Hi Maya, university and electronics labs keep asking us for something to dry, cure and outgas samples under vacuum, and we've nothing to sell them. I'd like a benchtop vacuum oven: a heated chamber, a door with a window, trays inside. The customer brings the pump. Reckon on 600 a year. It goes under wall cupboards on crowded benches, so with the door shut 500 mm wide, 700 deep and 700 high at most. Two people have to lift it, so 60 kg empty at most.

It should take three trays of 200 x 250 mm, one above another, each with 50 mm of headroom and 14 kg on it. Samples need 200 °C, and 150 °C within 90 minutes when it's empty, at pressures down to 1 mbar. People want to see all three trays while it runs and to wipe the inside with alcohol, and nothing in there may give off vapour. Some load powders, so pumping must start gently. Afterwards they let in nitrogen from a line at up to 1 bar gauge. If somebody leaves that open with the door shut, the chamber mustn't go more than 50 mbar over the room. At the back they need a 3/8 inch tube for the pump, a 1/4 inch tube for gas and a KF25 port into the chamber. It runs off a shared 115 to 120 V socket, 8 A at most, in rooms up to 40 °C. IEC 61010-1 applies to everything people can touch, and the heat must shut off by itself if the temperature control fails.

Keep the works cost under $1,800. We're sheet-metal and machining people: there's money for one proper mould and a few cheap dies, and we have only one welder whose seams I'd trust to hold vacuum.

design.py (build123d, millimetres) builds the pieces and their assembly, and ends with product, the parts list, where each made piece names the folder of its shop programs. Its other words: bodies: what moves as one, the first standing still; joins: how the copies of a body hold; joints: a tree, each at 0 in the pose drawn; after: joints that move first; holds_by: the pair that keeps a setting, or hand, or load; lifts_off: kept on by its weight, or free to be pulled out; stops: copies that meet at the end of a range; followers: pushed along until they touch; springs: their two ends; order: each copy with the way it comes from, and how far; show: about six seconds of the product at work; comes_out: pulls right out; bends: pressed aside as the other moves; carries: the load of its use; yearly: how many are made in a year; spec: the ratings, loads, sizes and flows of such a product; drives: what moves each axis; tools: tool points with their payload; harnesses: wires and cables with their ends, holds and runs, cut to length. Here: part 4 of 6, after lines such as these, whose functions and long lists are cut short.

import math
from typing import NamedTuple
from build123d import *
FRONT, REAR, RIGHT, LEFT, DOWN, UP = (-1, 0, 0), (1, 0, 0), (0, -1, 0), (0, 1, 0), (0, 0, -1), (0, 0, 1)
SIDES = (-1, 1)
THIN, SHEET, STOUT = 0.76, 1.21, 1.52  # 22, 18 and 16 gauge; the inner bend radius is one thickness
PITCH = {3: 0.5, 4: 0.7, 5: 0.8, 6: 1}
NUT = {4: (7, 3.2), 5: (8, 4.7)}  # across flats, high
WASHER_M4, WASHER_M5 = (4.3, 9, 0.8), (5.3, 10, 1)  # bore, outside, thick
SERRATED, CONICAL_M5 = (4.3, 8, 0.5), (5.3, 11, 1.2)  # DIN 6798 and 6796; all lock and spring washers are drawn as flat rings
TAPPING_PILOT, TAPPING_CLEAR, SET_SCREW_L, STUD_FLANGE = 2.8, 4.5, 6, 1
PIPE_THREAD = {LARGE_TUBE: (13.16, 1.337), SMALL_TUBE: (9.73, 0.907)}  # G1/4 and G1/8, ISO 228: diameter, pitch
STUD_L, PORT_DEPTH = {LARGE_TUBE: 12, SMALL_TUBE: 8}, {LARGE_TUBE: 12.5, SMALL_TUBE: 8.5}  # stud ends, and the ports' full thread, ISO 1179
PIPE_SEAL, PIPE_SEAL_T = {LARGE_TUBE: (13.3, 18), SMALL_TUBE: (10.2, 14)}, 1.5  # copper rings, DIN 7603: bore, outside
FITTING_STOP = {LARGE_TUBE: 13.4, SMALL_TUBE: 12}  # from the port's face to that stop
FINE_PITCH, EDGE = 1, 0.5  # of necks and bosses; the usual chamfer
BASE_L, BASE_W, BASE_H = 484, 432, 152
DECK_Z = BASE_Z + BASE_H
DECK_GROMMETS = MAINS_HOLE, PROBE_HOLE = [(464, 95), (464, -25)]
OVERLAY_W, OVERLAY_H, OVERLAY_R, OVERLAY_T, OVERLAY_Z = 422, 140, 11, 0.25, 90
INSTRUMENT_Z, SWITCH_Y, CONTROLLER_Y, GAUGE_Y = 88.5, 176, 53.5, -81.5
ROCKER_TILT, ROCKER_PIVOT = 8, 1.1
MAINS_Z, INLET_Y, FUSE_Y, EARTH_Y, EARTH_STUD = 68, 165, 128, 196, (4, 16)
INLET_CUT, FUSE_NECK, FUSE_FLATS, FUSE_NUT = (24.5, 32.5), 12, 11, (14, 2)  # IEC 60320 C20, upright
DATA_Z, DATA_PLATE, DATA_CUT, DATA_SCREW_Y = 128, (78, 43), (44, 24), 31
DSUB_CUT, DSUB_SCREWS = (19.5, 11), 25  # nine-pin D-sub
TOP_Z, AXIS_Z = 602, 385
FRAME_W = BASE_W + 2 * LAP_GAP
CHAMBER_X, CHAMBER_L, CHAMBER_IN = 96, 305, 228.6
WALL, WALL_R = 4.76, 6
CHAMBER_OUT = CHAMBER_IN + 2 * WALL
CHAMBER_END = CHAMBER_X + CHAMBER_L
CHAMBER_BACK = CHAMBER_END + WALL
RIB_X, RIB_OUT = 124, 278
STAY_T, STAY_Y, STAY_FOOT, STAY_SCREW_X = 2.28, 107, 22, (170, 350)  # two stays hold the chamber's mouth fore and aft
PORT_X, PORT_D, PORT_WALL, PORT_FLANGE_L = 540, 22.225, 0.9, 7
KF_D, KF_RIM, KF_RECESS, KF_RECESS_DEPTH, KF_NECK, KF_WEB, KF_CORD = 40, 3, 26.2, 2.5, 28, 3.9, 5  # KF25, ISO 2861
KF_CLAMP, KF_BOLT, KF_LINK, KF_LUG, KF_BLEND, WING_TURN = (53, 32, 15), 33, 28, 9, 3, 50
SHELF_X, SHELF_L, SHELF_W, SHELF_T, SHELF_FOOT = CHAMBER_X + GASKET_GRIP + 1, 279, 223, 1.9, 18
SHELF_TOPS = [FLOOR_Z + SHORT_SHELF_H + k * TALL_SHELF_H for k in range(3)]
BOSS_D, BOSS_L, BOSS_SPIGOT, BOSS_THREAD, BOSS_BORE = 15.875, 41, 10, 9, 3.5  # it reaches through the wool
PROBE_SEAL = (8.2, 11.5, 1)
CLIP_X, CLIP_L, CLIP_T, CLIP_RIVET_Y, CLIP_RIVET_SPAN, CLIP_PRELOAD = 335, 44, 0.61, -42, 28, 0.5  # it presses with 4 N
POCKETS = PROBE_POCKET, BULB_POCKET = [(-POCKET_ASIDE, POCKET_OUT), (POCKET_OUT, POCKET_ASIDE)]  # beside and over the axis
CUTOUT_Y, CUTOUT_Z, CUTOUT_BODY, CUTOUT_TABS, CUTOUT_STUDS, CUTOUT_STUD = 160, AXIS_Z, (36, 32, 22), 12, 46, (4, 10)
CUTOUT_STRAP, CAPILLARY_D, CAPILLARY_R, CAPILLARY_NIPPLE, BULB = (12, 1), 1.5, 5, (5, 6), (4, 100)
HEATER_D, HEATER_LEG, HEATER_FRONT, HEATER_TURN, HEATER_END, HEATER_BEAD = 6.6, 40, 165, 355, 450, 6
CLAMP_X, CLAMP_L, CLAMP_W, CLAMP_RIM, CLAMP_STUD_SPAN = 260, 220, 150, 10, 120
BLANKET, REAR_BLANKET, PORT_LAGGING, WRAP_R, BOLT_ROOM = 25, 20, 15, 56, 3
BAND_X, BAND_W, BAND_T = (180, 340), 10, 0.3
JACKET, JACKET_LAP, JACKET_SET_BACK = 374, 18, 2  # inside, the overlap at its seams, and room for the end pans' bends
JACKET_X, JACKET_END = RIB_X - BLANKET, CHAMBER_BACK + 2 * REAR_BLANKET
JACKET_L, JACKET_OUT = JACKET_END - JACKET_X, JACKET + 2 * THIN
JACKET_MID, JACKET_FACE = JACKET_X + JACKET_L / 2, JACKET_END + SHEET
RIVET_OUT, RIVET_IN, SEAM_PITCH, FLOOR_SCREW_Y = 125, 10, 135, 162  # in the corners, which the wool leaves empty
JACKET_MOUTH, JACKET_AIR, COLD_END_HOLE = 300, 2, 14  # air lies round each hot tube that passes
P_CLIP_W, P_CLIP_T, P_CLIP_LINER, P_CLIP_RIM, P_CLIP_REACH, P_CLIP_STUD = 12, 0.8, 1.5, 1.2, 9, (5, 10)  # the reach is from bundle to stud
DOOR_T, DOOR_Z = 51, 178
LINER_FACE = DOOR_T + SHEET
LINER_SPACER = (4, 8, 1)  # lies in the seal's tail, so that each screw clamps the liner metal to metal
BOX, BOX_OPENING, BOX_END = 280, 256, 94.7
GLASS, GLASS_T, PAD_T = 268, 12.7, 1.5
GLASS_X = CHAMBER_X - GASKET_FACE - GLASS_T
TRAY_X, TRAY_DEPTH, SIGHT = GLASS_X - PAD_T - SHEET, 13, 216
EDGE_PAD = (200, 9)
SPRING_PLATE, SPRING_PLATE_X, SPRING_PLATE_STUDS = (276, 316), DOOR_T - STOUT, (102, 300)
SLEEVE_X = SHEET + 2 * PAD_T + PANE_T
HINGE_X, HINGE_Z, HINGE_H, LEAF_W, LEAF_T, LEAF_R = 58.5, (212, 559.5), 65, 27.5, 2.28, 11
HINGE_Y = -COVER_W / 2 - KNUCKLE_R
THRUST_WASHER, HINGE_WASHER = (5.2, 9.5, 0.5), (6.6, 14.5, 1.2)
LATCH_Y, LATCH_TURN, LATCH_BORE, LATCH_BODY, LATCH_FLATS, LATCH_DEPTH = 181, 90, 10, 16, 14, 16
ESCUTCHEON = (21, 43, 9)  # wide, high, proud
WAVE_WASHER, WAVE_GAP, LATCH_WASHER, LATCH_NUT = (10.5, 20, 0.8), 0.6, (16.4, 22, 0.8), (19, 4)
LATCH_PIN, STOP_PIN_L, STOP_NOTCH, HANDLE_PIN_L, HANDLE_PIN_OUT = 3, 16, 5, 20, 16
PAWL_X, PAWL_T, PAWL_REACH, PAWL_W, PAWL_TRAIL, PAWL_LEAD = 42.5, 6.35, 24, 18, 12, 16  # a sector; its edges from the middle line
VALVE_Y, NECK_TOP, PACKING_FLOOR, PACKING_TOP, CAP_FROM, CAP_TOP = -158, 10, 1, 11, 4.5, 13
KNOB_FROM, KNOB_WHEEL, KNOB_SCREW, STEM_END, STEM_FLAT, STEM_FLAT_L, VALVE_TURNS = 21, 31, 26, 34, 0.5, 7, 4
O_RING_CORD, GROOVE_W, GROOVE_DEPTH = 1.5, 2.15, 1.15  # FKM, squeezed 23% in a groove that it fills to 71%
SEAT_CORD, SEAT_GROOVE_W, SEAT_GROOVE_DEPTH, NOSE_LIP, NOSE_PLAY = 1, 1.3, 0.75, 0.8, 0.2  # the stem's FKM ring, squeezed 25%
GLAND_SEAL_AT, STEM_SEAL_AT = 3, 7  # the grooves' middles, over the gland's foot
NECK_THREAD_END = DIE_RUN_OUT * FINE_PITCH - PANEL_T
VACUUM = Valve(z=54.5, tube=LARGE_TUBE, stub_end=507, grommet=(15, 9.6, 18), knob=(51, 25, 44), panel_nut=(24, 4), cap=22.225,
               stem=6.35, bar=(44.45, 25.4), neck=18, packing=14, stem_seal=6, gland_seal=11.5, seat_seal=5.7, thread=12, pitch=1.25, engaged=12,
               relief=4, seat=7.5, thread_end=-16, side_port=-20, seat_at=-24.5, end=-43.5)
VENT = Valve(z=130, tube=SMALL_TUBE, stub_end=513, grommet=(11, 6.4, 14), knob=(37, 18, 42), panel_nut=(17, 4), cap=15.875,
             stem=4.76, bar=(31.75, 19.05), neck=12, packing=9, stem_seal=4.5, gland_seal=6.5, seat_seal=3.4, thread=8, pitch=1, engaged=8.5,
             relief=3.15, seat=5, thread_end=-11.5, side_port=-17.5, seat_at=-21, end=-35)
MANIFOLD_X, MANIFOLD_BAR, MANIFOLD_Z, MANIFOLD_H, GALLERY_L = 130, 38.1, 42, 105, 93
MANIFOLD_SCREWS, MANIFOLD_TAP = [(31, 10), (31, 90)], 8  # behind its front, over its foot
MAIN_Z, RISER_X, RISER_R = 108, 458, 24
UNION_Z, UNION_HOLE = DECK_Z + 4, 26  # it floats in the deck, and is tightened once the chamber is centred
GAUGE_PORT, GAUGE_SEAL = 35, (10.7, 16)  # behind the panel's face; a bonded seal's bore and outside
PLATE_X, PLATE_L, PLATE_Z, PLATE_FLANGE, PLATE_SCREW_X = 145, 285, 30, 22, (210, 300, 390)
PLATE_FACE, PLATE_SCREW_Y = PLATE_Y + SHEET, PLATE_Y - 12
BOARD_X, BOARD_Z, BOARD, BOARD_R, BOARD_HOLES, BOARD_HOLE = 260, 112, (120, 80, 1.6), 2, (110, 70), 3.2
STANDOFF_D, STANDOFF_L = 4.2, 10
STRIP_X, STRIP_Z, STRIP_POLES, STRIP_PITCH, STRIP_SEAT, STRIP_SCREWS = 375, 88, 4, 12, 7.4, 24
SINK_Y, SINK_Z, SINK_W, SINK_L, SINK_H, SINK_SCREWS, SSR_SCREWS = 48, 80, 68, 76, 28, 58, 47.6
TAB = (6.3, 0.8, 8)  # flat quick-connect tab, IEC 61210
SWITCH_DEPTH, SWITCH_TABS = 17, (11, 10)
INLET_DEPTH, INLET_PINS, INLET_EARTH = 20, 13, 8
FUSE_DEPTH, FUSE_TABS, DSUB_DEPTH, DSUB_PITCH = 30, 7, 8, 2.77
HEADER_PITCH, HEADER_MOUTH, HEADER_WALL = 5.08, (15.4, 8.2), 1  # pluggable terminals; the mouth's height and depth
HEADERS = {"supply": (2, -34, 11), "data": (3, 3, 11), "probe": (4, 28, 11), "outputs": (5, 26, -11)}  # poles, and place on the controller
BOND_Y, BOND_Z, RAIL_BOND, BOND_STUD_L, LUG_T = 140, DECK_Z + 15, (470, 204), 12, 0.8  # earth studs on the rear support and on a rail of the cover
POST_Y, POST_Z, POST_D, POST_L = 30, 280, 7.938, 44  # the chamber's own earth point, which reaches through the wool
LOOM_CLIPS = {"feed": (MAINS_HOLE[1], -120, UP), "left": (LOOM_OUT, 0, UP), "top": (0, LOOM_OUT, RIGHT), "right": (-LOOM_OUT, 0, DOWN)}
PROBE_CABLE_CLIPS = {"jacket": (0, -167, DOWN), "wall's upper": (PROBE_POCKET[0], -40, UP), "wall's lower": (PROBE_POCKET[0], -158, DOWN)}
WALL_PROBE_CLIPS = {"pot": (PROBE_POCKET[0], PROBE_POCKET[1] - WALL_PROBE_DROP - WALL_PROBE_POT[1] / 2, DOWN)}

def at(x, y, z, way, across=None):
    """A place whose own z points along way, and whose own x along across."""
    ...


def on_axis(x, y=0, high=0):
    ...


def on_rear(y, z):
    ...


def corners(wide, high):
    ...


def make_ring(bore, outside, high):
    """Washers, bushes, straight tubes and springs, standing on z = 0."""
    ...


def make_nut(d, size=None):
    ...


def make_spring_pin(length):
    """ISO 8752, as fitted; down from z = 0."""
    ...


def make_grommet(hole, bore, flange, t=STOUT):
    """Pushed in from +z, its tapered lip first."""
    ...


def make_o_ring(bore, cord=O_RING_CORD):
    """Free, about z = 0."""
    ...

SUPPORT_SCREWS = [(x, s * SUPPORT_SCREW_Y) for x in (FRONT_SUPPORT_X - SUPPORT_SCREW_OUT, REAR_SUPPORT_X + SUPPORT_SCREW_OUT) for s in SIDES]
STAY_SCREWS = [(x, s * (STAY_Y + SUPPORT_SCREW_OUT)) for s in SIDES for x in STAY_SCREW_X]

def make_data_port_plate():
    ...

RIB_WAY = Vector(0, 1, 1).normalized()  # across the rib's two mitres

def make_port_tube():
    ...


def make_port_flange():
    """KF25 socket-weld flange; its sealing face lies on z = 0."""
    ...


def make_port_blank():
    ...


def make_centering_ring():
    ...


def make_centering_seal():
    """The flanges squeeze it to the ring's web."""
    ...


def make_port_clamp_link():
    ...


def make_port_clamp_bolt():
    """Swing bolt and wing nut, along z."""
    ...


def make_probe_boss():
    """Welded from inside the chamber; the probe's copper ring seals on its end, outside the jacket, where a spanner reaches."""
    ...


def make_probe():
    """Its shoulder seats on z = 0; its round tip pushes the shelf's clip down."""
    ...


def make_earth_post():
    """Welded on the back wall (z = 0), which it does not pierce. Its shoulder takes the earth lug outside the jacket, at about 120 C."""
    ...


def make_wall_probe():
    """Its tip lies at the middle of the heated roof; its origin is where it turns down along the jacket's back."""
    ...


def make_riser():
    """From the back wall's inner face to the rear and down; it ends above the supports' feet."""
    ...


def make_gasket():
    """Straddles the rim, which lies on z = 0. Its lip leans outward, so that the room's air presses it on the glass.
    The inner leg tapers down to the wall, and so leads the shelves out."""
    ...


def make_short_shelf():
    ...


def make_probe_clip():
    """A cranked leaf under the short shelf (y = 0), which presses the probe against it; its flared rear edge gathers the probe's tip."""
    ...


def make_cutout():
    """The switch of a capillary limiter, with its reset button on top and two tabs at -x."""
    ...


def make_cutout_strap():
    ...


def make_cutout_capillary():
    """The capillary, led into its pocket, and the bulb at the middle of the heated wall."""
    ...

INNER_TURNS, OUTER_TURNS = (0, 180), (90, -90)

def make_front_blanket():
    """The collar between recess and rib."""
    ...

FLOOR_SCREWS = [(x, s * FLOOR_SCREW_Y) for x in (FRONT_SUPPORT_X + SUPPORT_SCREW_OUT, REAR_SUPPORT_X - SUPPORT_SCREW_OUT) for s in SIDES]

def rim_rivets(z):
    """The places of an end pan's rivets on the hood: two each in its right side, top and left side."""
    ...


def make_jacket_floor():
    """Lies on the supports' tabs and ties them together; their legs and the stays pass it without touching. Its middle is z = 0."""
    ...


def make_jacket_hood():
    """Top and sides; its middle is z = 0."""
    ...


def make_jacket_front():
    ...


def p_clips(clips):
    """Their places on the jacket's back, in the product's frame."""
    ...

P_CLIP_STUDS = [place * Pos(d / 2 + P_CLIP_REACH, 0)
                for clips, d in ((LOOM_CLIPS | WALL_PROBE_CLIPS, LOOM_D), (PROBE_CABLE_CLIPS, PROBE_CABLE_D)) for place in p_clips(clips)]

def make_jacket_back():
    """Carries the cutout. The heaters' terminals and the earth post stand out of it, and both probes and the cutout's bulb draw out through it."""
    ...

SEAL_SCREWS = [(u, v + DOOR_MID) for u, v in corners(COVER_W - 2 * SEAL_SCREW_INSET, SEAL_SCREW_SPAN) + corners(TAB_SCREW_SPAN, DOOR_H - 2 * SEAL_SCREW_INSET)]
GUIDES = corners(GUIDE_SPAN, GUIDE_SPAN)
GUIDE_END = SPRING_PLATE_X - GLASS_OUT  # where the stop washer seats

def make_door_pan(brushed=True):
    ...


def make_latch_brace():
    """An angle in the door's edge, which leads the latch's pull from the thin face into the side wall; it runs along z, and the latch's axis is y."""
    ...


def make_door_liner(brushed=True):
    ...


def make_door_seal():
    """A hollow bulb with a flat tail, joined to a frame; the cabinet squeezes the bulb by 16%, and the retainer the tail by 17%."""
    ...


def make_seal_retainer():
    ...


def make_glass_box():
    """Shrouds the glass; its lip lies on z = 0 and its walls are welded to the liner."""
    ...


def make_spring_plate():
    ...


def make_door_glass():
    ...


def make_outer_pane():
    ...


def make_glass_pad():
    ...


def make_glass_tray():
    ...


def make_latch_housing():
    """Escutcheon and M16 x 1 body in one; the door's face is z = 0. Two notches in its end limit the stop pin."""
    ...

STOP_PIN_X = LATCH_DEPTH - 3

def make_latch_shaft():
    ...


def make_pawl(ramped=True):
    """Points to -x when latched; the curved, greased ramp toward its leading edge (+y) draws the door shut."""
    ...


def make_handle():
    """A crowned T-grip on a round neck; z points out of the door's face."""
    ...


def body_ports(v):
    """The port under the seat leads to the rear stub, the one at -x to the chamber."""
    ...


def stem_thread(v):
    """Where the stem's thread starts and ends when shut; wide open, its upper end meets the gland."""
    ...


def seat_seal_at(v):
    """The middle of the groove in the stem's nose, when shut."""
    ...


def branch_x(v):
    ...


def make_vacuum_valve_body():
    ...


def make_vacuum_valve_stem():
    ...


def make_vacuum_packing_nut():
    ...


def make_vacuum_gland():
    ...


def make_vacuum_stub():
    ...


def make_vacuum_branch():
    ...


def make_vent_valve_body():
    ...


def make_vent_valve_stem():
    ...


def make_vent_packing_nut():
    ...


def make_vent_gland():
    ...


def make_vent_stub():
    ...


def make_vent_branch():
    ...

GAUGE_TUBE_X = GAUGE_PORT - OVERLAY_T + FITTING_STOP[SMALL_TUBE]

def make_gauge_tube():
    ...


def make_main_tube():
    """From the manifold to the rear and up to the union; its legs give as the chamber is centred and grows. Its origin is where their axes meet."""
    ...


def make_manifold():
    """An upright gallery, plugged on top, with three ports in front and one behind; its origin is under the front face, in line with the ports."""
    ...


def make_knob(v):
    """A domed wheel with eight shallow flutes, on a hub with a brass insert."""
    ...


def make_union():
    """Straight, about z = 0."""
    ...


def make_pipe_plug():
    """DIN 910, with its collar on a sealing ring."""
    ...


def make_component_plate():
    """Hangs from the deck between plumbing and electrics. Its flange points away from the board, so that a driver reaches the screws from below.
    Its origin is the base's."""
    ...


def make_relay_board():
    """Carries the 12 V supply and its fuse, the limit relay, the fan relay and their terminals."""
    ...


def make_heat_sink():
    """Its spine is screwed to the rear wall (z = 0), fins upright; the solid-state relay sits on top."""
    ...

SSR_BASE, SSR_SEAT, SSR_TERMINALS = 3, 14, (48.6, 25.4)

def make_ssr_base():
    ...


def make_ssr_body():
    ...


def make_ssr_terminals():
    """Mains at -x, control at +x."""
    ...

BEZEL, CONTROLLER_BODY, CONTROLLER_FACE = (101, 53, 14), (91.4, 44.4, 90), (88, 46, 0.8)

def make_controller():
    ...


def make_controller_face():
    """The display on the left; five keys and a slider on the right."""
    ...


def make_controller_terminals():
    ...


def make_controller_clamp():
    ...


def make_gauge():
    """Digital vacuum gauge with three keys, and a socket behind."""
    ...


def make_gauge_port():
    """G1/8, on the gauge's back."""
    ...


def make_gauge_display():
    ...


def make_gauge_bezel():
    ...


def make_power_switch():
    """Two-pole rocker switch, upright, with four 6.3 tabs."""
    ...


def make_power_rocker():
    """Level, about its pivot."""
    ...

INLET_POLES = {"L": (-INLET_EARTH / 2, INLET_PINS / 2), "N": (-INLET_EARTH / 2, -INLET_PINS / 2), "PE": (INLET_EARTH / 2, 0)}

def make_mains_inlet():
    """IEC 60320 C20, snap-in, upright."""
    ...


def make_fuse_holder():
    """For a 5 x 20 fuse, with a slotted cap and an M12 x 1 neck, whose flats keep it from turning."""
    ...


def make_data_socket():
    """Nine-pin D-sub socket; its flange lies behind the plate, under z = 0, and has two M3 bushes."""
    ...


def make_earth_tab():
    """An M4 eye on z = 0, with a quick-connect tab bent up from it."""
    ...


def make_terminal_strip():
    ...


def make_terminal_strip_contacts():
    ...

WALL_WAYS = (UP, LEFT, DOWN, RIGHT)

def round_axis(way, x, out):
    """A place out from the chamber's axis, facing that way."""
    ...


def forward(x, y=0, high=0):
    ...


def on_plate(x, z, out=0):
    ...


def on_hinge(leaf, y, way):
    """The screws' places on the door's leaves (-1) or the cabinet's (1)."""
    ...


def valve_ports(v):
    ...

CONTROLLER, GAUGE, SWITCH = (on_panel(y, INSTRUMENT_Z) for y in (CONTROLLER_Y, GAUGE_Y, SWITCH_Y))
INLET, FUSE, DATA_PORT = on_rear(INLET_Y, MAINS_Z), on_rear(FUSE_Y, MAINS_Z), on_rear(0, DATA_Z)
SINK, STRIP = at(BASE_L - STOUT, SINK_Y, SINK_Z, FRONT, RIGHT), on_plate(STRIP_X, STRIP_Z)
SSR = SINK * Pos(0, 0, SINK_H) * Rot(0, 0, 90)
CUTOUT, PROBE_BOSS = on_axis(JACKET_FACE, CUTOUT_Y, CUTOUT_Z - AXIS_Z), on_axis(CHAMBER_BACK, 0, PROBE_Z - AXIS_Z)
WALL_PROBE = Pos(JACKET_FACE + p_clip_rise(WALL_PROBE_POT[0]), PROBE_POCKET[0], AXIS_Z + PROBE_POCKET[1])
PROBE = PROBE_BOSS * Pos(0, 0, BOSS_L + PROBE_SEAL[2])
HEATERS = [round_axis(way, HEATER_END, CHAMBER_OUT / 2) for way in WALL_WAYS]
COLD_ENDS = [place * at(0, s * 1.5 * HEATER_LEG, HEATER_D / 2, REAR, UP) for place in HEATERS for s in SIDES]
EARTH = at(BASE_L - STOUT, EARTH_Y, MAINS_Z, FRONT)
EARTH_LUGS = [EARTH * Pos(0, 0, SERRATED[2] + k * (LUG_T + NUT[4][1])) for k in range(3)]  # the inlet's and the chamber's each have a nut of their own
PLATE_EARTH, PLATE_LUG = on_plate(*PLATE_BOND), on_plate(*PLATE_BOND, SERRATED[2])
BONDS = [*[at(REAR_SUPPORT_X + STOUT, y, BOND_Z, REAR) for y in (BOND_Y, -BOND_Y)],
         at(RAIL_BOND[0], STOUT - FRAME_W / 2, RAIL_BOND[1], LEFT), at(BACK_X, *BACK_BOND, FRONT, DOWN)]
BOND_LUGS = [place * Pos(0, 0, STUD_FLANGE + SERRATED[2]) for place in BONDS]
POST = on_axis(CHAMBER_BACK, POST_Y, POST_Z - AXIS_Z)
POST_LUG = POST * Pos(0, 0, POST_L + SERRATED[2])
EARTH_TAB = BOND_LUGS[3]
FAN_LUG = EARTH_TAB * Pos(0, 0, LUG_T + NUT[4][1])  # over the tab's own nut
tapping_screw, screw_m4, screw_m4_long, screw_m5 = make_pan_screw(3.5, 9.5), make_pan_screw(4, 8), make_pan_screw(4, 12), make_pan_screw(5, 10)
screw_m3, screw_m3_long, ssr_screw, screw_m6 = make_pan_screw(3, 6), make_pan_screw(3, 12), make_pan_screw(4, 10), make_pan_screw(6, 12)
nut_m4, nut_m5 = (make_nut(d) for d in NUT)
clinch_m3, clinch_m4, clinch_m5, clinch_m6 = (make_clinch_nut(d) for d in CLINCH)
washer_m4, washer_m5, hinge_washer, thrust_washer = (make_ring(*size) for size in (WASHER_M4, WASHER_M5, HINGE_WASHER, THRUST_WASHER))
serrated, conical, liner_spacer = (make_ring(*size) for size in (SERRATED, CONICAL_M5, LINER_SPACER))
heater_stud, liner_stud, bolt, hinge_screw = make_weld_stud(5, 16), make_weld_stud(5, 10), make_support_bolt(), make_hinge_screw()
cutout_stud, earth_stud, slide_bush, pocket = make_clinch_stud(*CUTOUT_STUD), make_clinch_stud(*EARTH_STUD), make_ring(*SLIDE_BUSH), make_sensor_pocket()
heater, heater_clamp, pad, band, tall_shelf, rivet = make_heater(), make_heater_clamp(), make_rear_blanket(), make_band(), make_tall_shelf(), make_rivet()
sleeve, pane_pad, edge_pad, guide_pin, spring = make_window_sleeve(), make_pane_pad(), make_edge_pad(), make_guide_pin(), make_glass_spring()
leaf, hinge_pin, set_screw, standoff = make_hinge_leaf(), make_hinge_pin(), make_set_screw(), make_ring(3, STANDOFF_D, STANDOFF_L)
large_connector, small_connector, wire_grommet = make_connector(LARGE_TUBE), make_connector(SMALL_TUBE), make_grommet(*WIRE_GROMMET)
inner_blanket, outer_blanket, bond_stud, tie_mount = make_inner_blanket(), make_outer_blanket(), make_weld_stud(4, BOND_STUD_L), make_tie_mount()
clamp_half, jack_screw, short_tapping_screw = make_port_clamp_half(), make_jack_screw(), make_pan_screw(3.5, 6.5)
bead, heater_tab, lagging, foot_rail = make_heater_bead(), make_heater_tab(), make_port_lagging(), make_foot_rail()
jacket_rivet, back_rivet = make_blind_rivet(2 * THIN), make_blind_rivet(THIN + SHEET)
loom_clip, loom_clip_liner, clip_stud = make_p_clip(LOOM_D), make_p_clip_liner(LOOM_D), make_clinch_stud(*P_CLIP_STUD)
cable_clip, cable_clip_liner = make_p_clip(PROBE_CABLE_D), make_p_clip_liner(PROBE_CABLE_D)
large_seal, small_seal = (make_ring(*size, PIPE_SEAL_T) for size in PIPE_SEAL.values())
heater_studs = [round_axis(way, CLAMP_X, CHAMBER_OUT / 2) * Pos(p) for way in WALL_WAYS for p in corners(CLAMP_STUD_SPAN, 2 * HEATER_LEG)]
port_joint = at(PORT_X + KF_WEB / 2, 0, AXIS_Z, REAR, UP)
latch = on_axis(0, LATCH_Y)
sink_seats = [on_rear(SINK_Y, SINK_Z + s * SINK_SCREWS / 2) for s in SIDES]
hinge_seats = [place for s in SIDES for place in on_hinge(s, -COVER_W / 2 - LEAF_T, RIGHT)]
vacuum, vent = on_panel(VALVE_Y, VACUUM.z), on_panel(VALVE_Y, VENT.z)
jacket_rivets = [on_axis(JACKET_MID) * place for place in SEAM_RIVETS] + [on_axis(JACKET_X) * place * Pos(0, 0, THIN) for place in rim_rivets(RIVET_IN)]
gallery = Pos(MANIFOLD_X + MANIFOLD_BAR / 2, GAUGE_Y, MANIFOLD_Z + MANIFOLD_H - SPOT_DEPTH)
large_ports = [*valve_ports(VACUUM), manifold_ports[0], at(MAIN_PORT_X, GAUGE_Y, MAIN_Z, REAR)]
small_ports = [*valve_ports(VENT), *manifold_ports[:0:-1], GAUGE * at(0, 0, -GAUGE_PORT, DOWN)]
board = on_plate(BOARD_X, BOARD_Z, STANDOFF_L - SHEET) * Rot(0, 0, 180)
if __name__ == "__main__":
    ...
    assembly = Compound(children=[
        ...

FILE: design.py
        *[Pos(*p, DECK_Z + STOUT) * clinch_m5 for p in SUPPORT_SCREWS],  # Support nut
        *[Pos(*p, DECK_Z + STAY_T) * clinch_m5 for p in STAY_SCREWS],  # Stay nut
        *[at(*p, DECK_Z - STOUT, DOWN) * screw_m5 for p in SUPPORT_SCREWS + STAY_SCREWS],  # Support screw
        on_axis(CHAMBER_END) * make_port_tube(),  # Port tube-1
        on_axis(PORT_X) * make_port_flange(),  # Port flange-1
        port_joint * make_centering_ring(),  # Centering ring-1
        port_joint * make_centering_seal(),  # Centering seal-1
        on_axis(PORT_X + KF_WEB) * make_port_blank(),  # Port blank-1
        *[port_joint * Rot(turn, 0, 0) * clamp_half for turn in (0, 180)],  # Port clamp half
        port_joint * make_port_clamp_link(),  # Port clamp link-1
        at(PORT_X + KF_WEB / 2, 0, AXIS_Z + KF_BOLT, LEFT, REAR) * Rot(0, 0, WING_TURN) * make_port_clamp_bolt(),  # Port clamp bolt-1
        on_axis(CHAMBER_END, GAUGE_Y) * make_riser(),  # Riser-1
        PROBE_BOSS * make_probe_boss(),  # Probe boss-1
        PROBE_BOSS * Pos(0, 0, BOSS_L) * make_ring(*PROBE_SEAL),  # Probe seal-1
        PROBE * make_probe(),  # Probe-1
        on_axis(CHAMBER_X) * make_gasket(),  # Gasket-1
        on_axis(SHELF_X, 0, SHELF_TOPS[0] - AXIS_Z) * make_short_shelf(),  # Short shelf-1
        *[on_axis(SHELF_X, 0, z - AXIS_Z) * tall_shelf for z in SHELF_TOPS[1:]],  # Tall shelf
        on_axis(CLIP_X, 0, SHELF_TOPS[0] - SHELF_T - AXIS_Z) * make_probe_clip(),  # Probe clip-1
        *[Pos(CLIP_X + s * CLIP_RIVET_SPAN / 2, CLIP_RIVET_Y, SHELF_TOPS[0]) * rivet for s in SIDES],  # Clip rivet
        *[place * heater for place in HEATERS],  # Heater
        *[place * bead for place in COLD_ENDS],  # Heater bead
        *[place * Pos(0, 0, HEATER_BEAD) * heater_tab for place in COLD_ENDS],  # Heater tab
        *[round_axis(way, CLAMP_X, CHAMBER_OUT / 2 + HEATER_D) * heater_clamp for way in WALL_WAYS],  # Heater clamp
        *[place * heater_stud for place in heater_studs],  # Clamp stud
        *[place * Pos(0, 0, HEATER_D + SHEET) * nut_m5 for place in heater_studs],  # Clamp nut
        *[forward(JACKET_END - JACKET_AIR, *p) * pocket for p in POCKETS],  # Sensor pocket
        WALL_PROBE * make_wall_probe(),  # Wall probe-1
        CUTOUT * make_cutout(),  # Thermal cutout-1
        CUTOUT * make_cutout_strap(),  # Cutout strap-1
        CUTOUT * make_cutout_capillary(),  # Cutout capillary-1
        *[CUTOUT * Pos(0, s * CUTOUT_STUDS / 2, -SHEET) * cutout_stud for s in SIDES],  # Cutout stud
        *[CUTOUT * Pos(0, s * CUTOUT_STUDS / 2, CUTOUT_STRAP[1]) * nut_m4 for s in SIDES],  # Cutout nut
        *[on_axis(RIB_X + WALL + BOLT_ROOM) * Rot(0, 0, turn) * inner_blanket for turn in INNER_TURNS],  # Inner blanket
        *[on_axis(RIB_X) * Rot(0, 0, turn) * outer_blanket for turn in OUTER_TURNS],  # Outer blanket
        on_axis(RIB_X - BLANKET) * make_front_blanket(),  # Front blanket-1
        *[on_axis(CHAMBER_BACK + k * REAR_BLANKET) * pad for k in range(2)],  # Rear blanket
        *[on_axis(CHAMBER_BACK) * Rot(0, 0, turn) * lagging for turn in (0, 180)],  # Port lagging
        *[on_axis(x) * band for x in BAND_X],  # Band

        on_axis(JACKET_MID) * make_jacket_floor(),  # Jacket floor-1
        *[Pos(*p, AXIS_Z - JACKET / 2) * screw_m4 for p in FLOOR_SCREWS],  # Floor screw
        *[at(*p, AXIS_Z - JACKET_OUT / 2 - STOUT, DOWN) * clinch_m4 for p in FLOOR_SCREWS],  # Floor nut
        on_axis(JACKET_MID) * make_jacket_hood(),  # Jacket hood-1
        on_axis(JACKET_X) * make_jacket_front(),  # Jacket front-1
        on_axis(JACKET_END) * make_jacket_back(),  # Jacket back-1
        *[place * jacket_rivet for place in jacket_rivets],  # Jacket rivet
        *[on_axis(JACKET_END) * place * Pos(0, 0, SHEET) * back_rivet for place in rim_rivets(-RIVET_IN)],  # Jacket back rivet
        *[place * loom_clip for place in p_clips(LOOM_CLIPS | WALL_PROBE_CLIPS)],  # Loom clip
        *[place * loom_clip_liner for place in p_clips(LOOM_CLIPS | WALL_PROBE_CLIPS)],  # Loom clip liner
        *[place * cable_clip for place in p_clips(PROBE_CABLE_CLIPS)],  # Cable clip
        *[place * cable_clip_liner for place in p_clips(PROBE_CABLE_CLIPS)],  # Cable clip liner
        *[place * Pos(0, 0, -SHEET) * clip_stud for place in P_CLIP_STUDS],  # Clip stud
        *[place * Pos(0, 0, 2 * P_CLIP_T) * washer_m5 for place in P_CLIP_STUDS],  # Clip washer
        *[place * Pos(0, 0, 2 * P_CLIP_T + WASHER_M5[2]) * nut_m5 for place in P_CLIP_STUDS],  # Clip nut

        on_axis(0) * make_door_pan(),  # Door pan-1
        at(SHEET, LATCH_Y, AXIS_Z, DOWN, LEFT) * make_latch_brace(),  # Latch brace-1
        on_axis(DOOR_T) * make_door_liner(),  # Door liner-1
        forward(BOX_END) * make_glass_box(),  # Glass box-1
        on_axis(LINER_FACE) * make_door_seal(),  # Door seal-1
        *[on_axis(LINER_FACE, *p) * liner_spacer for p in SEAL_SCREWS],  # Liner spacer
        on_axis(LINER_FACE + LINER_SPACER[2]) * make_seal_retainer(),  # Seal retainer-1
        *[on_axis(LINER_FACE + LINER_SPACER[2] + THIN, *p) * tapping_screw for p in SEAL_SCREWS],  # Liner screw
        *[on_axis(x) * pane_pad for x in (SHEET, SLEEVE_X - PAD_T)],  # Pane pad
        on_axis(SHEET + PAD_T) * make_outer_pane(),  # Outer pane-1
        *[on_axis(SLEEVE_X) * Rot(0, 0, turn) * sleeve for turn in (0, 180)],  # Window sleeve
        on_axis(SPRING_PLATE_X) * make_spring_plate(),  # Spring plate-1
        *[forward(DOOR_T, *p) * liner_stud for p in corners(*SPRING_PLATE_STUDS)],  # Liner stud
        *[forward(SPRING_PLATE_X, *p) * washer_m5 for p in corners(*SPRING_PLATE_STUDS)],  # Liner washer
        *[forward(SPRING_PLATE_X - WASHER_M5[2], *p) * nut_m5 for p in corners(*SPRING_PLATE_STUDS)],  # Liner nut
        *[on_axis(DOOR_T, *p) * spring for p in GUIDES],  # Glass spring
        on_axis(TRAY_X) * make_glass_tray(),  # Glass tray-1
        *[forward(TRAY_X, *p) * guide_pin for p in GUIDES],  # Guide pin
        *[forward(GUIDE_END, *p) * washer_m4 for p in GUIDES],  # Stop washer
        *[forward(GUIDE_END - WASHER_M4[2], *p) * nut_m4 for p in GUIDES],  # Guide lock nut
        on_axis(GLASS_X - PAD_T) * make_glass_pad(),  # Glass pad-1
        *[round_axis(way, GLASS_X + 1 + EDGE_PAD[1] / 2, GLASS / 2) * Rot(0, 0, 90) * edge_pad for way in WALL_WAYS],  # Edge pad
        on_axis(GLASS_X) * make_door_glass(),  # Door glass-1
        *[Pos(HINGE_X, HINGE_Y, z) * Rot(0, turn, 0) * leaf for turn in (180, 0) for z in HINGE_Z],  # Hinge leaf
        *[Pos(HINGE_X, HINGE_Y, z) * hinge_pin for z in HINGE_Z],  # Hinge pin
        *[Pos(HINGE_X, HINGE_Y, z) * thrust_washer for z in HINGE_Z],  # Thrust washer
        *[place * hinge_washer for place in hinge_seats],  # Hinge washer
        *[place * Pos(0, 0, HINGE_WASHER[2]) * hinge_screw for place in hinge_seats],  # Hinge screw
        *[place * clinch_m6 for place in on_hinge(-1, -FRAME_W / 2, LEFT) + on_hinge(1, SHEET - FRAME_W / 2, LEFT)],  # Hinge nut
        latch * make_latch_housing(),  # Latch housing-1
        latch * Pos(0, 0, SHEET + STOUT) * make_ring(*LATCH_WASHER),  # Latch washer-1
        latch * Pos(0, 0, SHEET + STOUT + LATCH_WASHER[2]) * make_nut(LATCH_BODY, LATCH_NUT),  # Latch nut-1
        latch * make_latch_shaft(),  # Latch shaft-1
        latch * Pos(0, 0, PAWL_X) * make_pawl(),  # Pawl-1
        Pos(STOP_PIN_X, LATCH_Y, AXIS_Z + STOP_PIN_L / 2) * make_spring_pin(STOP_PIN_L),  # Stop pin-1
        forward(-ESCUTCHEON[2], LATCH_Y) * make_ring(*WAVE_WASHER),  # Wave washer-1
        forward(0, LATCH_Y) * make_handle(),  # Handle-1
        Pos(-HANDLE_PIN_OUT, LATCH_Y, AXIS_Z + HANDLE_PIN_L / 2) * make_spring_pin(HANDLE_PIN_L),  # Handle pin-1

        vacuum * make_vacuum_valve_body(),  # Vacuum valve body-1
        vacuum * make_vacuum_valve_stem(),  # Vacuum valve stem-1
        vacuum * Pos(0, 0, PACKING_FLOOR) * make_vacuum_gland(),  # Vacuum gland-1
        vacuum * Pos(0, 0, PACKING_FLOOR + GLAND_SEAL_AT) * make_o_ring(VACUUM.gland_seal),  # Vacuum gland seal-1
        vacuum * Pos(0, 0, PACKING_FLOOR + STEM_SEAL_AT) * make_o_ring(VACUUM.stem_seal),  # Vacuum stem seal-1
        vacuum * Pos(0, 0, seat_seal_at(VACUUM)) * make_o_ring(VACUUM.seat_seal, SEAT_CORD),  # Vacuum seat seal-1
        vacuum * make_vacuum_packing_nut(),  # Vacuum packing nut-1
        vacuum * make_nut(VACUUM.neck, VACUUM.panel_nut),  # Vacuum panel nut-1
        vacuum * make_knob(VACUUM),  # Vacuum knob-1
        vent * make_vent_valve_body(),  # Vent valve body-1
        vent * make_vent_valve_stem(),  # Vent valve stem-1
        vent * Pos(0, 0, PACKING_FLOOR) * make_vent_gland(),  # Vent gland-1
        vent * Pos(0, 0, PACKING_FLOOR + GLAND_SEAL_AT) * make_o_ring(VENT.gland_seal),  # Vent gland seal-1
        vent * Pos(0, 0, PACKING_FLOOR + STEM_SEAL_AT) * make_o_ring(VENT.stem_seal),  # Vent stem seal-1
        vent * Pos(0, 0, seat_seal_at(VENT)) * make_o_ring(VENT.seat_seal, SEAT_CORD),  # Vent seat seal-1
        vent * make_vent_packing_nut(),  # Vent packing nut-1
        vent * make_nut(VENT.neck, VENT.panel_nut),  # Vent panel nut-1
        vent * make_knob(VENT),  # Vent knob-1
        *[at(-OVERLAY_T - KNOB_SCREW, VALVE_Y, v.z - v.stem / 2 + STEM_FLAT - SET_SCREW_L, DOWN) * set_screw for v in (VACUUM, VENT)],  # Knob screw
        Pos(MANIFOLD_X, GAUGE_Y, MANIFOLD_Z) * make_manifold(),  # Manifold-1
        gallery * make_pipe_plug(),  # Pipe plug-1
        *[on_plate(MANIFOLD_X + x, MANIFOLD_Z + z) * screw_m4 for x, z in MANIFOLD_SCREWS],  # Manifold screw
        *[place * large_connector for place in large_ports],  # Large fitting
        *[place * small_connector for place in small_ports],  # Small fitting
        *[place * large_seal for place in [*large_ports, gallery]],  # Large sealing ring
        *[place * small_seal for place in small_ports[:-1]],  # Small sealing ring
        small_ports[-1] * make_ring(*GAUGE_SEAL, PIPE_SEAL_T),  # Gauge sealing ring-1
        at(RISER_X, GAUGE_Y, UNION_Z, UP, LEFT) * make_union(),  # Union-1
        valve_ports(VACUUM)[0] * Pos(0, 0, FITTING_STOP[VACUUM.tube]) * make_vacuum_stub(),  # Vacuum stub-1
        valve_ports(VENT)[0] * Pos(0, 0, FITTING_STOP[VENT.tube]) * make_vent_stub(),  # Vent stub-1
        Pos(branch_x(VACUUM), GAUGE_Y, VACUUM.z) * make_vacuum_branch(),  # Vacuum branch-1
        Pos(branch_x(VENT), GAUGE_Y, VENT.z) * make_vent_branch(),  # Vent branch-1
        at(GAUGE_TUBE_X, GAUGE_Y, INSTRUMENT_Z, REAR) * make_gauge_tube(),  # Gauge tube-1
        Pos(RISER_X, GAUGE_Y, MAIN_Z) * make_main_tube(),  # Main tube-1
        on_rear(VALVE_Y, VACUUM.z) * make_grommet(*VACUUM.grommet),  # Vacuum grommet-1
        on_rear(VALVE_Y, VENT.z) * make_grommet(*VENT.grommet),  # Vent grommet-1

        CONTROLLER * make_controller(),  # Controller-1
        CONTROLLER * make_controller_face(),  # Controller face-1
        CONTROLLER * make_controller_terminals(),  # Controller terminals-1
        CONTROLLER * make_controller_clamp(),  # Controller clamp-1
        GAUGE * make_gauge(),  # Gauge-1
        GAUGE * make_gauge_port(),  # Gauge port-1
        GAUGE * make_gauge_display(),  # Gauge display-1
        GAUGE * make_gauge_bezel(),  # Gauge bezel-1
        SWITCH * make_power_switch(),  # Power switch-1
        SWITCH * Pos(0, 0, ROCKER_PIVOT) * Rot(ROCKER_TILT, 0, 0) * make_power_rocker(),  # Power rocker-1
        INLET * make_mains_inlet(),  # Mains inlet-1
        FUSE * make_fuse_holder(),  # Fuse holder-1
        at(BASE_L - STOUT, FUSE_Y, MAINS_Z, FRONT) * make_nut(FUSE_NECK, FUSE_NUT),  # Fuse holder nut-1
        *[place * Pos(0, 0, -t) * earth_stud for place, t in ((EARTH, STOUT), (PLATE_EARTH, SHEET))],  # Earth stud
        *[place * serrated for place in (EARTH, PLATE_EARTH)],  # Earth washer
        *[place * Pos(0, 0, lugs * LUG_T) * nut_m4 for place, lugs in zip([*EARTH_LUGS, PLATE_LUG], (1, 1, 2, 1))],  # Earth nut
        *[place * bond_stud for place in BONDS[:2]],  # Chamber earth stud
        BONDS[2] * bond_stud,  # Cover earth stud-1
        BONDS[3] * bond_stud,  # Back earth stud-1
        EARTH_TAB * make_earth_tab(),  # Earth tab-1
        *[place * Pos(0, 0, STUD_FLANGE) * serrated for place in BONDS],  # Bond washer
        *[place * Pos(0, 0, lugs * LUG_T) * nut_m4 for place, lugs in zip([*BOND_LUGS, FAN_LUG], (2, 1, 1, 1, 1))],  # Bond nut
        POST * make_earth_post(),  # Earth post-1
        POST * Pos(0, 0, POST_L) * serrated,  # Post washer-1
        POST_LUG * Pos(0, 0, LUG_T) * nut_m4,  # Post nut-1
        DATA_PORT * make_data_port_plate(),  # Data port plate-1
        DATA_PORT * make_data_socket(),  # Data socket-1
        *[DATA_PORT * Pos(s * DSUB_SCREWS / 2, 0, SHEET) * jack_screw for s in SIDES],  # Jack screw
        *[DATA_PORT * Pos(s * DATA_SCREW_Y, 0, SHEET) * tapping_screw for s in SIDES],  # Data plate screw
        SINK * make_heat_sink(),  # Heat sink-1
        *[place * serrated for place in sink_seats],  # Sink washer
        *[place * Pos(0, 0, SERRATED[2]) * screw_m4 for place in sink_seats],  # Sink screw
        SSR * make_ssr_base(),  # Solid state relay base-1
        SSR * make_ssr_body(),  # Solid state relay-1
        SSR * make_ssr_terminals(),  # Solid state relay terminals-1
        *[SSR * Pos(s * SSR_SCREWS / 2, 0, SSR_BASE) * ssr_screw for s in SIDES],  # Relay screw
        Location() * make_component_plate(),  # Component plate-1
        *[Pos(x, PLATE_SCREW_Y, DECK_Z) * clinch_m4 for x in PLATE_SCREW_X],  # Plate nut
        *[at(x, PLATE_SCREW_Y, DECK_Z - STOUT - SHEET, DOWN) * screw_m4 for x in PLATE_SCREW_X],  # Plate screw
        *[board * Pos(*p, -STANDOFF_L) * standoff for p in corners(*BOARD_HOLES)],  # Standoff
        board * make_relay_board(),  # Relay board-1
        *[board * Pos(*p, BOARD[2]) * screw_m3 for p in corners(*BOARD_HOLES)],  # Board screw
        STRIP * make_terminal_strip(),  # Terminal strip-1
        STRIP * make_terminal_strip_contacts(),  # Terminal strip contacts-1
        *[STRIP * at(s * STRIP_SCREWS / 2, 0, -SHEET, DOWN) * clinch_m3 for s in SIDES],  # Strip nut
        *[STRIP * Pos(s * STRIP_SCREWS / 2, 0, STRIP_SEAT) * screw_m3_long for s in SIDES],  # Strip screw
        *[Pos(*p, DECK_Z) * wire_grommet for p in DECK_GROMMETS],  # Deck grommet
    ])


# ======== The product
STEEL, GALVANISED, STAINLESS, BRASS, GREY = "steel DC01", "galvanised steel DX51D", "stainless steel 304", "brass C360", "#a4a7a8 paint"
SHEET_ALLOY, MACHINED_ALLOY, EXTRUDED_ALLOY, FERRITIC = "aluminium 5052-H32", "aluminium 6061-T6", "aluminium 6063-T6", "stainless steel 430"
STRONG_STEEL, WOOL, FITTING_STEEL = "structural steel S355", ("mineral wool", "#d8c690 wool"), ("stainless steel 316", "stainless")


def n(piece, first=1, last=None):
    """Names of copies: n("Pin") is Pin-1, n("Pin", 3) is Pin-3, n("Pin", 1, 4) all four."""
    return [f"{piece}-{k}" for k in range(first, (last or first) + 1)]


def each(*pieces):
    return [f"{piece}-1" for piece in pieces]


def made(material, finish, *pieces, **more):
    return {p: {"folder": p.lower().replace(" ", "_"), "material": material, "finish": finish, **more} for p in pieces}


def standard(name, *pieces, **more):
    return {p: {"bought": name, **more} for p in pieces}


def unit(name, *parts, **more):
    """A bought unit, each of its parts as (piece, material, finish, grams)."""
    return {p: {"bought": name, "material": material, "finish": finish, "grams": grams, **more} for p, material, finish, grams in parts}


def thread(male, d, pitch, start, end, place=Location()):
    return {"male": male, "d": d, "pitch": pitch, "from": (place * Pos(0, 0, start)).position, "to": (place * Pos(0, 0, end)).position}

def port_thread(tube, place):
    return thread(False, *PIPE_THREAD[tube], 0, -PORT_DEPTH[tube], place)


def pipe_thread(tube):
    return [thread(True, *PIPE_THREAD[tube], 0, PIPE_SEAL_T - STUD_L[tube])]


def panel_nut(piece, d, size, grams):
    return unit(f"thin panel nut M{d}x1, hexagon {size[0]}, {size[1]} thick, brass", (piece, "brass", "brass", grams),
                threads=[thread(False, d, 1, 0, size[1])])


def lock_nut(piece, d, grams):
    return unit(f"all-metal lock nut M{d}, DIN 980, stainless", (piece, "stainless steel", "stainless", grams),
                threads=[thread(False, d, PITCH[d], 0, NUT[d][1])])


def weld_stud(piece, d, length, material, finish, grams):
    return unit(f"weld stud M{d} x {length}, ISO 13918 PT, {finish}", (piece, material, finish, grams), threads=[thread(True, d, PITCH[d], 2, length)])


def grommet(piece, size, grams):
    return unit(f"silicone grommet for a hole of {size[0]}, bore {size[1]}", (piece, "silicone", "black rubber", grams))


def p_clip(piece, d, band_grams, liner_grams):
    name = f"P-clip {d} mm, band {P_CLIP_W} wide, rubber-lined steel, M5"
    return {**unit(name, (piece, "zinc steel", "zinc steel", band_grams)),
            **unit(name, (f"{piece} liner", "rubber", "black rubber", liner_grams), flexible=True)}


def valve_pieces(name, v, nut_grams, knob_grams):
    ports = [port_thread(v.tube, place) for place in body_ports(v)]
    return {
        **made(BRASS, "brass", f"{name} valve body",
               threads=[thread(True, v.neck, FINE_PITCH, NECK_TOP, NECK_THREAD_END), thread(False, v.thread, v.pitch, PACKING_FLOOR, v.thread_end), *ports]),
        **made(BRASS, "brass", f"{name} valve stem", threads=[thread(True, v.thread, v.pitch, *stem_thread(v))]),
        **made(BRASS, "brass", f"{name} packing nut", threads=[thread(False, v.neck, FINE_PITCH, CAP_FROM, PACKING_TOP)]),
        **made(BRASS, "brass", f"{name} gland"),
        **made(STAINLESS, "stainless", f"{name} stub", f"{name} branch"),
        **standard(f"ORING {v.gland_seal}x{O_RING_CORD}", f"{name} gland seal", material="rubber FKM"),
        **standard(f"ORING {v.stem_seal}x{O_RING_CORD}", f"{name} stem seal", material="rubber FKM"),
        **standard(f"ORING {v.seat_seal}x{SEAT_CORD}", f"{name} seat seal", material="rubber FKM"),
        **panel_nut(f"{name} panel nut", v.neck, v.panel_nut, nut_grams),
        **unit(f"fluted phenolic knob {v.knob[0]}, brass insert, bore {v.stem}", (f"{name} knob", "bakelite", "#2b2825 plastic", knob_grams),
               threads=[thread(False, 4, PITCH[4], v.knob[1] / 2, v.stem / 2, at(0, 0, KNOB_SCREW, RIGHT))]),
        **grommet(f"{name} grommet", v.grommet, 0.9),
    }


def joined(kind, first, second):
    """Joins each copy of first to its mate in second, or all to the one there."""
    return [[a, b, kind] for a, b in zip(first, second * len(first))]


def put(copies, way=None, travel=30, *further):
    """A step of the order; further ways and lengths make a path."""
    if further:
        moves = (way, travel, *further)
        return {"put": copies, "path": [Vector(w) * length for w, length in zip(moves[::2], moves[1::2])]}
    return {"put": copies, "from": way, "travel": travel} if way else {"put": copies}


def group(name, steps, *way):
    return [{"group": name, "steps": steps}, put(["@" + name], *way)]


def fitting_steps(size, k, way):
    return [put(n(f"{size} {piece}", k), way) for piece in ("sealing ring", "fitting")]


def valve_steps(name, size):
    """A valve body with its fittings goes onto its branch of the manifold."""
    body = [put(n(f"{name} valve body")), *fitting_steps(size, 1, REAR), *fitting_steps(size, 2, LEFT)]
    return [put(n(f"{name} branch"), FRONT), *group(f"{name} valve", body, RIGHT, 40)]


def trim_steps(name, k):
    """What goes on a valve from outside the panel; the O-rings get a film of vacuum grease."""
    packed = [put(n(f"{name} gland")), put(n(f"{name} stem seal"), FRONT), put(n(f"{name} gland seal"), REAR)]
    stem = [put(n(f"{name} valve stem")), put(n(f"{name} seat seal"), REAR)]
    return [put(n(f"{name} panel nut"), FRONT, 90), *group(f"{name} stem", stem, FRONT, 90), *group(f"{name} packing", packed, FRONT, 90),
            put(n(f"{name} packing nut"), FRONT, 90), put(n(f"{name} knob"), FRONT, 90), put(n("Knob screw", k), DOWN, 14, RIGHT, 80),
            put(n(f"{name} grommet"), REAR), put(n(f"{name} stub"), REAR, 450)]


def rim_steps(rivet, first):
    return [put(n(rivet, first + 2 * k, first + 2 * k + 1), way) for k, way in enumerate((RIGHT, UP, LEFT))]


def support_steps(k, *welded):
    return [put(n("Support", k)), put([*welded], REAR), put(n("Support nut", 2 * k - 1, 2 * k), UP), put(n("Floor nut", 2 * k - 1, 2 * k), DOWN)]


STAYS = each("Right stay", "Left stay")
CRADLE_STEPS = [
    *support_steps(1, *STAYS), put(n("Stay nut", 1, 4), UP), *group("rear support", support_steps(2, *n("Chamber earth stud", 1, 2)), REAR),
    put(n("Jacket floor"), UP, 70), put(n("Floor screw", 1, 4), UP, 70),
]
CHAMBER_STEPS = [
    put(n("Chamber half")), put(n("Chamber half", 2), UP), put(n("Back wall"), REAR), put(n("Rib"), -RIB_WAY), put(n("Upper rib"), RIB_WAY),
    put(each("Port tube", "Probe boss", "Riser", "Earth post"), REAR), put(n("Port flange"), REAR),
    put(n("Sensor pocket"), UP), put(n("Sensor pocket", 2), LEFT),
    *[put(n("Clamp stud", 4 * k + 1, 4 * k + 4), way, 50) for k, way in enumerate(WALL_WAYS)],
    *[put(copies, way, 50) for k, way in enumerate(WALL_WAYS, 1) for copies in (
        n("Heater", k) + n("Heater bead", 2 * k - 1, 2 * k) + n("Heater tab", 2 * k - 1, 2 * k), n("Heater clamp", k), n("Clamp nut", 4 * k - 3, 4 * k))],
    *[put([copy], way, 200) for copy, way in zip(n("Inner blanket", 1, 2) + n("Outer blanket", 1, 2), (UP, DOWN, RIGHT, LEFT))],
    {"put": n("Band", 1, 2), "in_place": "tied"},
    *group("cradle", CRADLE_STEPS, DOWN, 150), put(n("Slide bush", 1, 2), REAR),
    *[put(n(piece, k, k + 1), way) for piece in ("Support washer", "Support bolt") for k, way in ((1, FRONT), (3, REAR))],
    put(n("Front blanket"), FRONT, 40), put(n("Rear blanket"), REAR, 150), put(n("Rear blanket", 2), REAR, 150),
    *[put(n("Port lagging", k), REAR, 60, way, 40) for k, way in ((1, UP), (2, DOWN))],
    put(n("Jacket hood"), UP, 400), put(n("Jacket rivet", 1, 3), RIGHT), put(n("Jacket rivet", 4, 6), LEFT),
    put(n("Jacket front"), FRONT), *rim_steps("Jacket rivet", 7),
    *group("jacket back", [put(n("Jacket back")), put(n("Clip stud", 1, 8) + n("Cutout stud", 1, 2), FRONT)], REAR, 150),
    *rim_steps("Jacket back rivet", 1),
    put(each("Thermal cutout", "Cutout strap", "Cutout capillary"), REAR, 260), put(n("Cutout nut", 1, 2), REAR),
    *group("wall probe", [put(n("Wall probe")), put(n("Loom clip", 5) + n("Loom clip liner", 5), DOWN)], REAR, 220),
    put(n("Probe seal"), REAR), put(n("Probe"), REAR, 140),
]
PLUMBING_STEPS = [
    put(n("Manifold")), put(n("Large sealing ring", 5), UP), put(n("Pipe plug"), UP), *fitting_steps("Large", 4, REAR),
    *fitting_steps("Large", 3, FRONT), *fitting_steps("Small", 3, FRONT), *fitting_steps("Small", 4, FRONT),
    *valve_steps("Vacuum", "Large"), *valve_steps("Vent", "Small"), put(n("Gauge tube"), FRONT, 110),
]
PLATE_STEPS = [
    put(n("Component plate")), put(n("Standoff", 1, 4) + n("Strip nut", 1, 2) + n("Earth stud", 2), RIGHT),
    put(n("Earth washer", 2), LEFT), put(n("Relay board"), LEFT), put(n("Board screw", 1, 4), LEFT),
    put(each("Terminal strip", "Terminal strip contacts"), LEFT), put(n("Strip screw", 1, 2), LEFT),
]
CABINET_STEPS = [
    put(n("Front frame")), put(n("Hinge nut", 5, 8), LEFT, 10, REAR, 30), put(n("Keeper"), REAR, 50), put(n("Recess pan"), REAR, 50),
    put(n("Cover"), UP, 460), put(n("Left side"), LEFT), put(n("Rear rail", 1, 3), REAR), put(n("Cover earth stud"), LEFT, 30, REAR, 30),
]
BACK_STEPS = [
    put(n("Back panel")), put(n("Back earth stud"), FRONT), put(n("Bond washer", 4), FRONT), put(n("Earth tab"), FRONT), put(n("Bond nut", 4), FRONT),
    put(each("Fan grommet", "Reset grommet"), REAR), put(each("Fan frame", "Fan rotor", "Fan lead outlet"), REAR), put(n("Fan screw", 1, 4), FRONT),
    *[put(n(piece, k, k + 1), REAR, 8, way, 30) for piece in ("Fan washer", "Fan nut") for k, way in ((1, RIGHT), (3, LEFT))],
    put(n("Fan guard"), REAR), put(n("Tie mount", 1, 3), FRONT), put(n("Bond nut", 5), FRONT), put(n("Guard screw", 1, 4), REAR),
    *[put(n(piece, k, k + 1), FRONT, 8, way, 30) for piece in ("Guard washer", "Guard nut") for k, way in ((1, RIGHT), (3, LEFT))],
]
BOTTOM_STEPS = [
    put(n("Bottom plate")), put(n("Foot rail", 1, 2), UP), put(n("Foot nut", 1, 4), UP), put(n("Foot", 1, 4), DOWN), put(n("Foot screw", 1, 4), DOWN),
]
GLASS_STEPS = [put(n("Glass tray")), put(n("Guide pin", 1, 4), FRONT), put(n("Glass pad"), REAR), put(n("Edge pad", 1, 4), REAR), put(n("Door glass"), REAR)]
SPRUNG_STEPS = [
    put(n("Spring plate")), put(n("Window sleeve"), FRONT, 50), put(n("Window sleeve", 2), FRONT, 50), put(n("Glass spring", 1, 4), REAR),
    *group("glass in its tray", GLASS_STEPS, REAR, 60), put(n("Stop washer", 1, 4), FRONT, 50), put(n("Guide lock nut", 1, 4), FRONT, 50),
]
LINER_STEPS = [
    put(n("Door liner")), put(n("Glass box"), REAR), put(n("Liner stud", 1, 4), FRONT), *group("sprung glass", SPRUNG_STEPS, FRONT, 70),
    put(n("Liner washer", 1, 4), FRONT, 50), put(n("Liner nut", 1, 4), FRONT, 50),
]
DOOR_STEPS = [
    put(n("Door pan")), put(n("Latch brace"), RIGHT, 40, REAR, 60),
    put(n("Hinge nut", 1, 2), LEFT, 50, UP, 40, REAR, 50), put(n("Hinge nut", 3, 4), LEFT, 50, DOWN, 40, REAR, 50),
    put(n("Latch housing"), FRONT), *[put(n(piece), REAR, 20, RIGHT, 40, REAR, 50) for piece in ("Latch washer", "Latch nut")],
    *group("latch bolt", [put(n("Latch shaft")), put(n("Pawl"), REAR), put(n("Stop pin"), UP)], REAR, 90),
    put(n("Wave washer"), FRONT), put(n("Handle"), FRONT), put(n("Handle pin"), UP, 60, FRONT, 30),
    put(n("Pane pad"), REAR, 60), put(n("Outer pane"), REAR, 60), put(n("Pane pad", 2), REAR, 60), *group("liner", LINER_STEPS, REAR, 60),
    put(n("Door seal"), REAR, 60), put(n("Liner spacer", 1, 8), REAR, 60), put(n("Seal retainer"), REAR, 60), put(n("Liner screw", 1, 8), REAR, 60),
]


# ======== Wiring
def end(copy, by, place, out, **more):
    return {"on": copy, "by": by, "at": place.position, "out": out, **more}


def facing(place, way):
    """A way of a placed piece, in the product's frame."""
    return (place * Pos(way)).position - place.position


def spade(copy, root, out, row=LEFT, **more):
    """A receptacle on the tab, or on the row of tabs, that starts at root; the tabs' width lies along row."""
    return end(copy, "spade 6.3", Pos(Vector(out) * TAB[2] / 2) * root, out, row=row, **more)


def ring(copy, seat, out):
    return end(copy, "ring M4", seat, out, row=facing(seat, UP))


def on_board(reference):
    return {"board": "Relay board-1", "ref": reference}


def inlet_tab(pole):
    return spade("Mains inlet-1", INLET * Pos(*INLET_POLES[pole], -INLET_DEPTH), FRONT)


def fuse_tab(side):
    return spade("Fuse holder-1", FUSE * Pos(0, side * FUSE_TABS / 2, -FUSE_DEPTH), FRONT)


def switch_tabs(row):
    return spade("Power switch-1", SWITCH * Pos(0, row * SWITCH_TABS[1], -SWITCH_DEPTH), REAR, pitch=SWITCH_TABS[0])


def header(name, **more):
    poles, u, v = HEADERS[name]
    return end("Controller terminals-1", f"pluggable {HEADER_PITCH} {poles}", CONTROLLER * Pos(u, v, -CONTROLLER_BODY[2]), REAR, row=LEFT, **more)
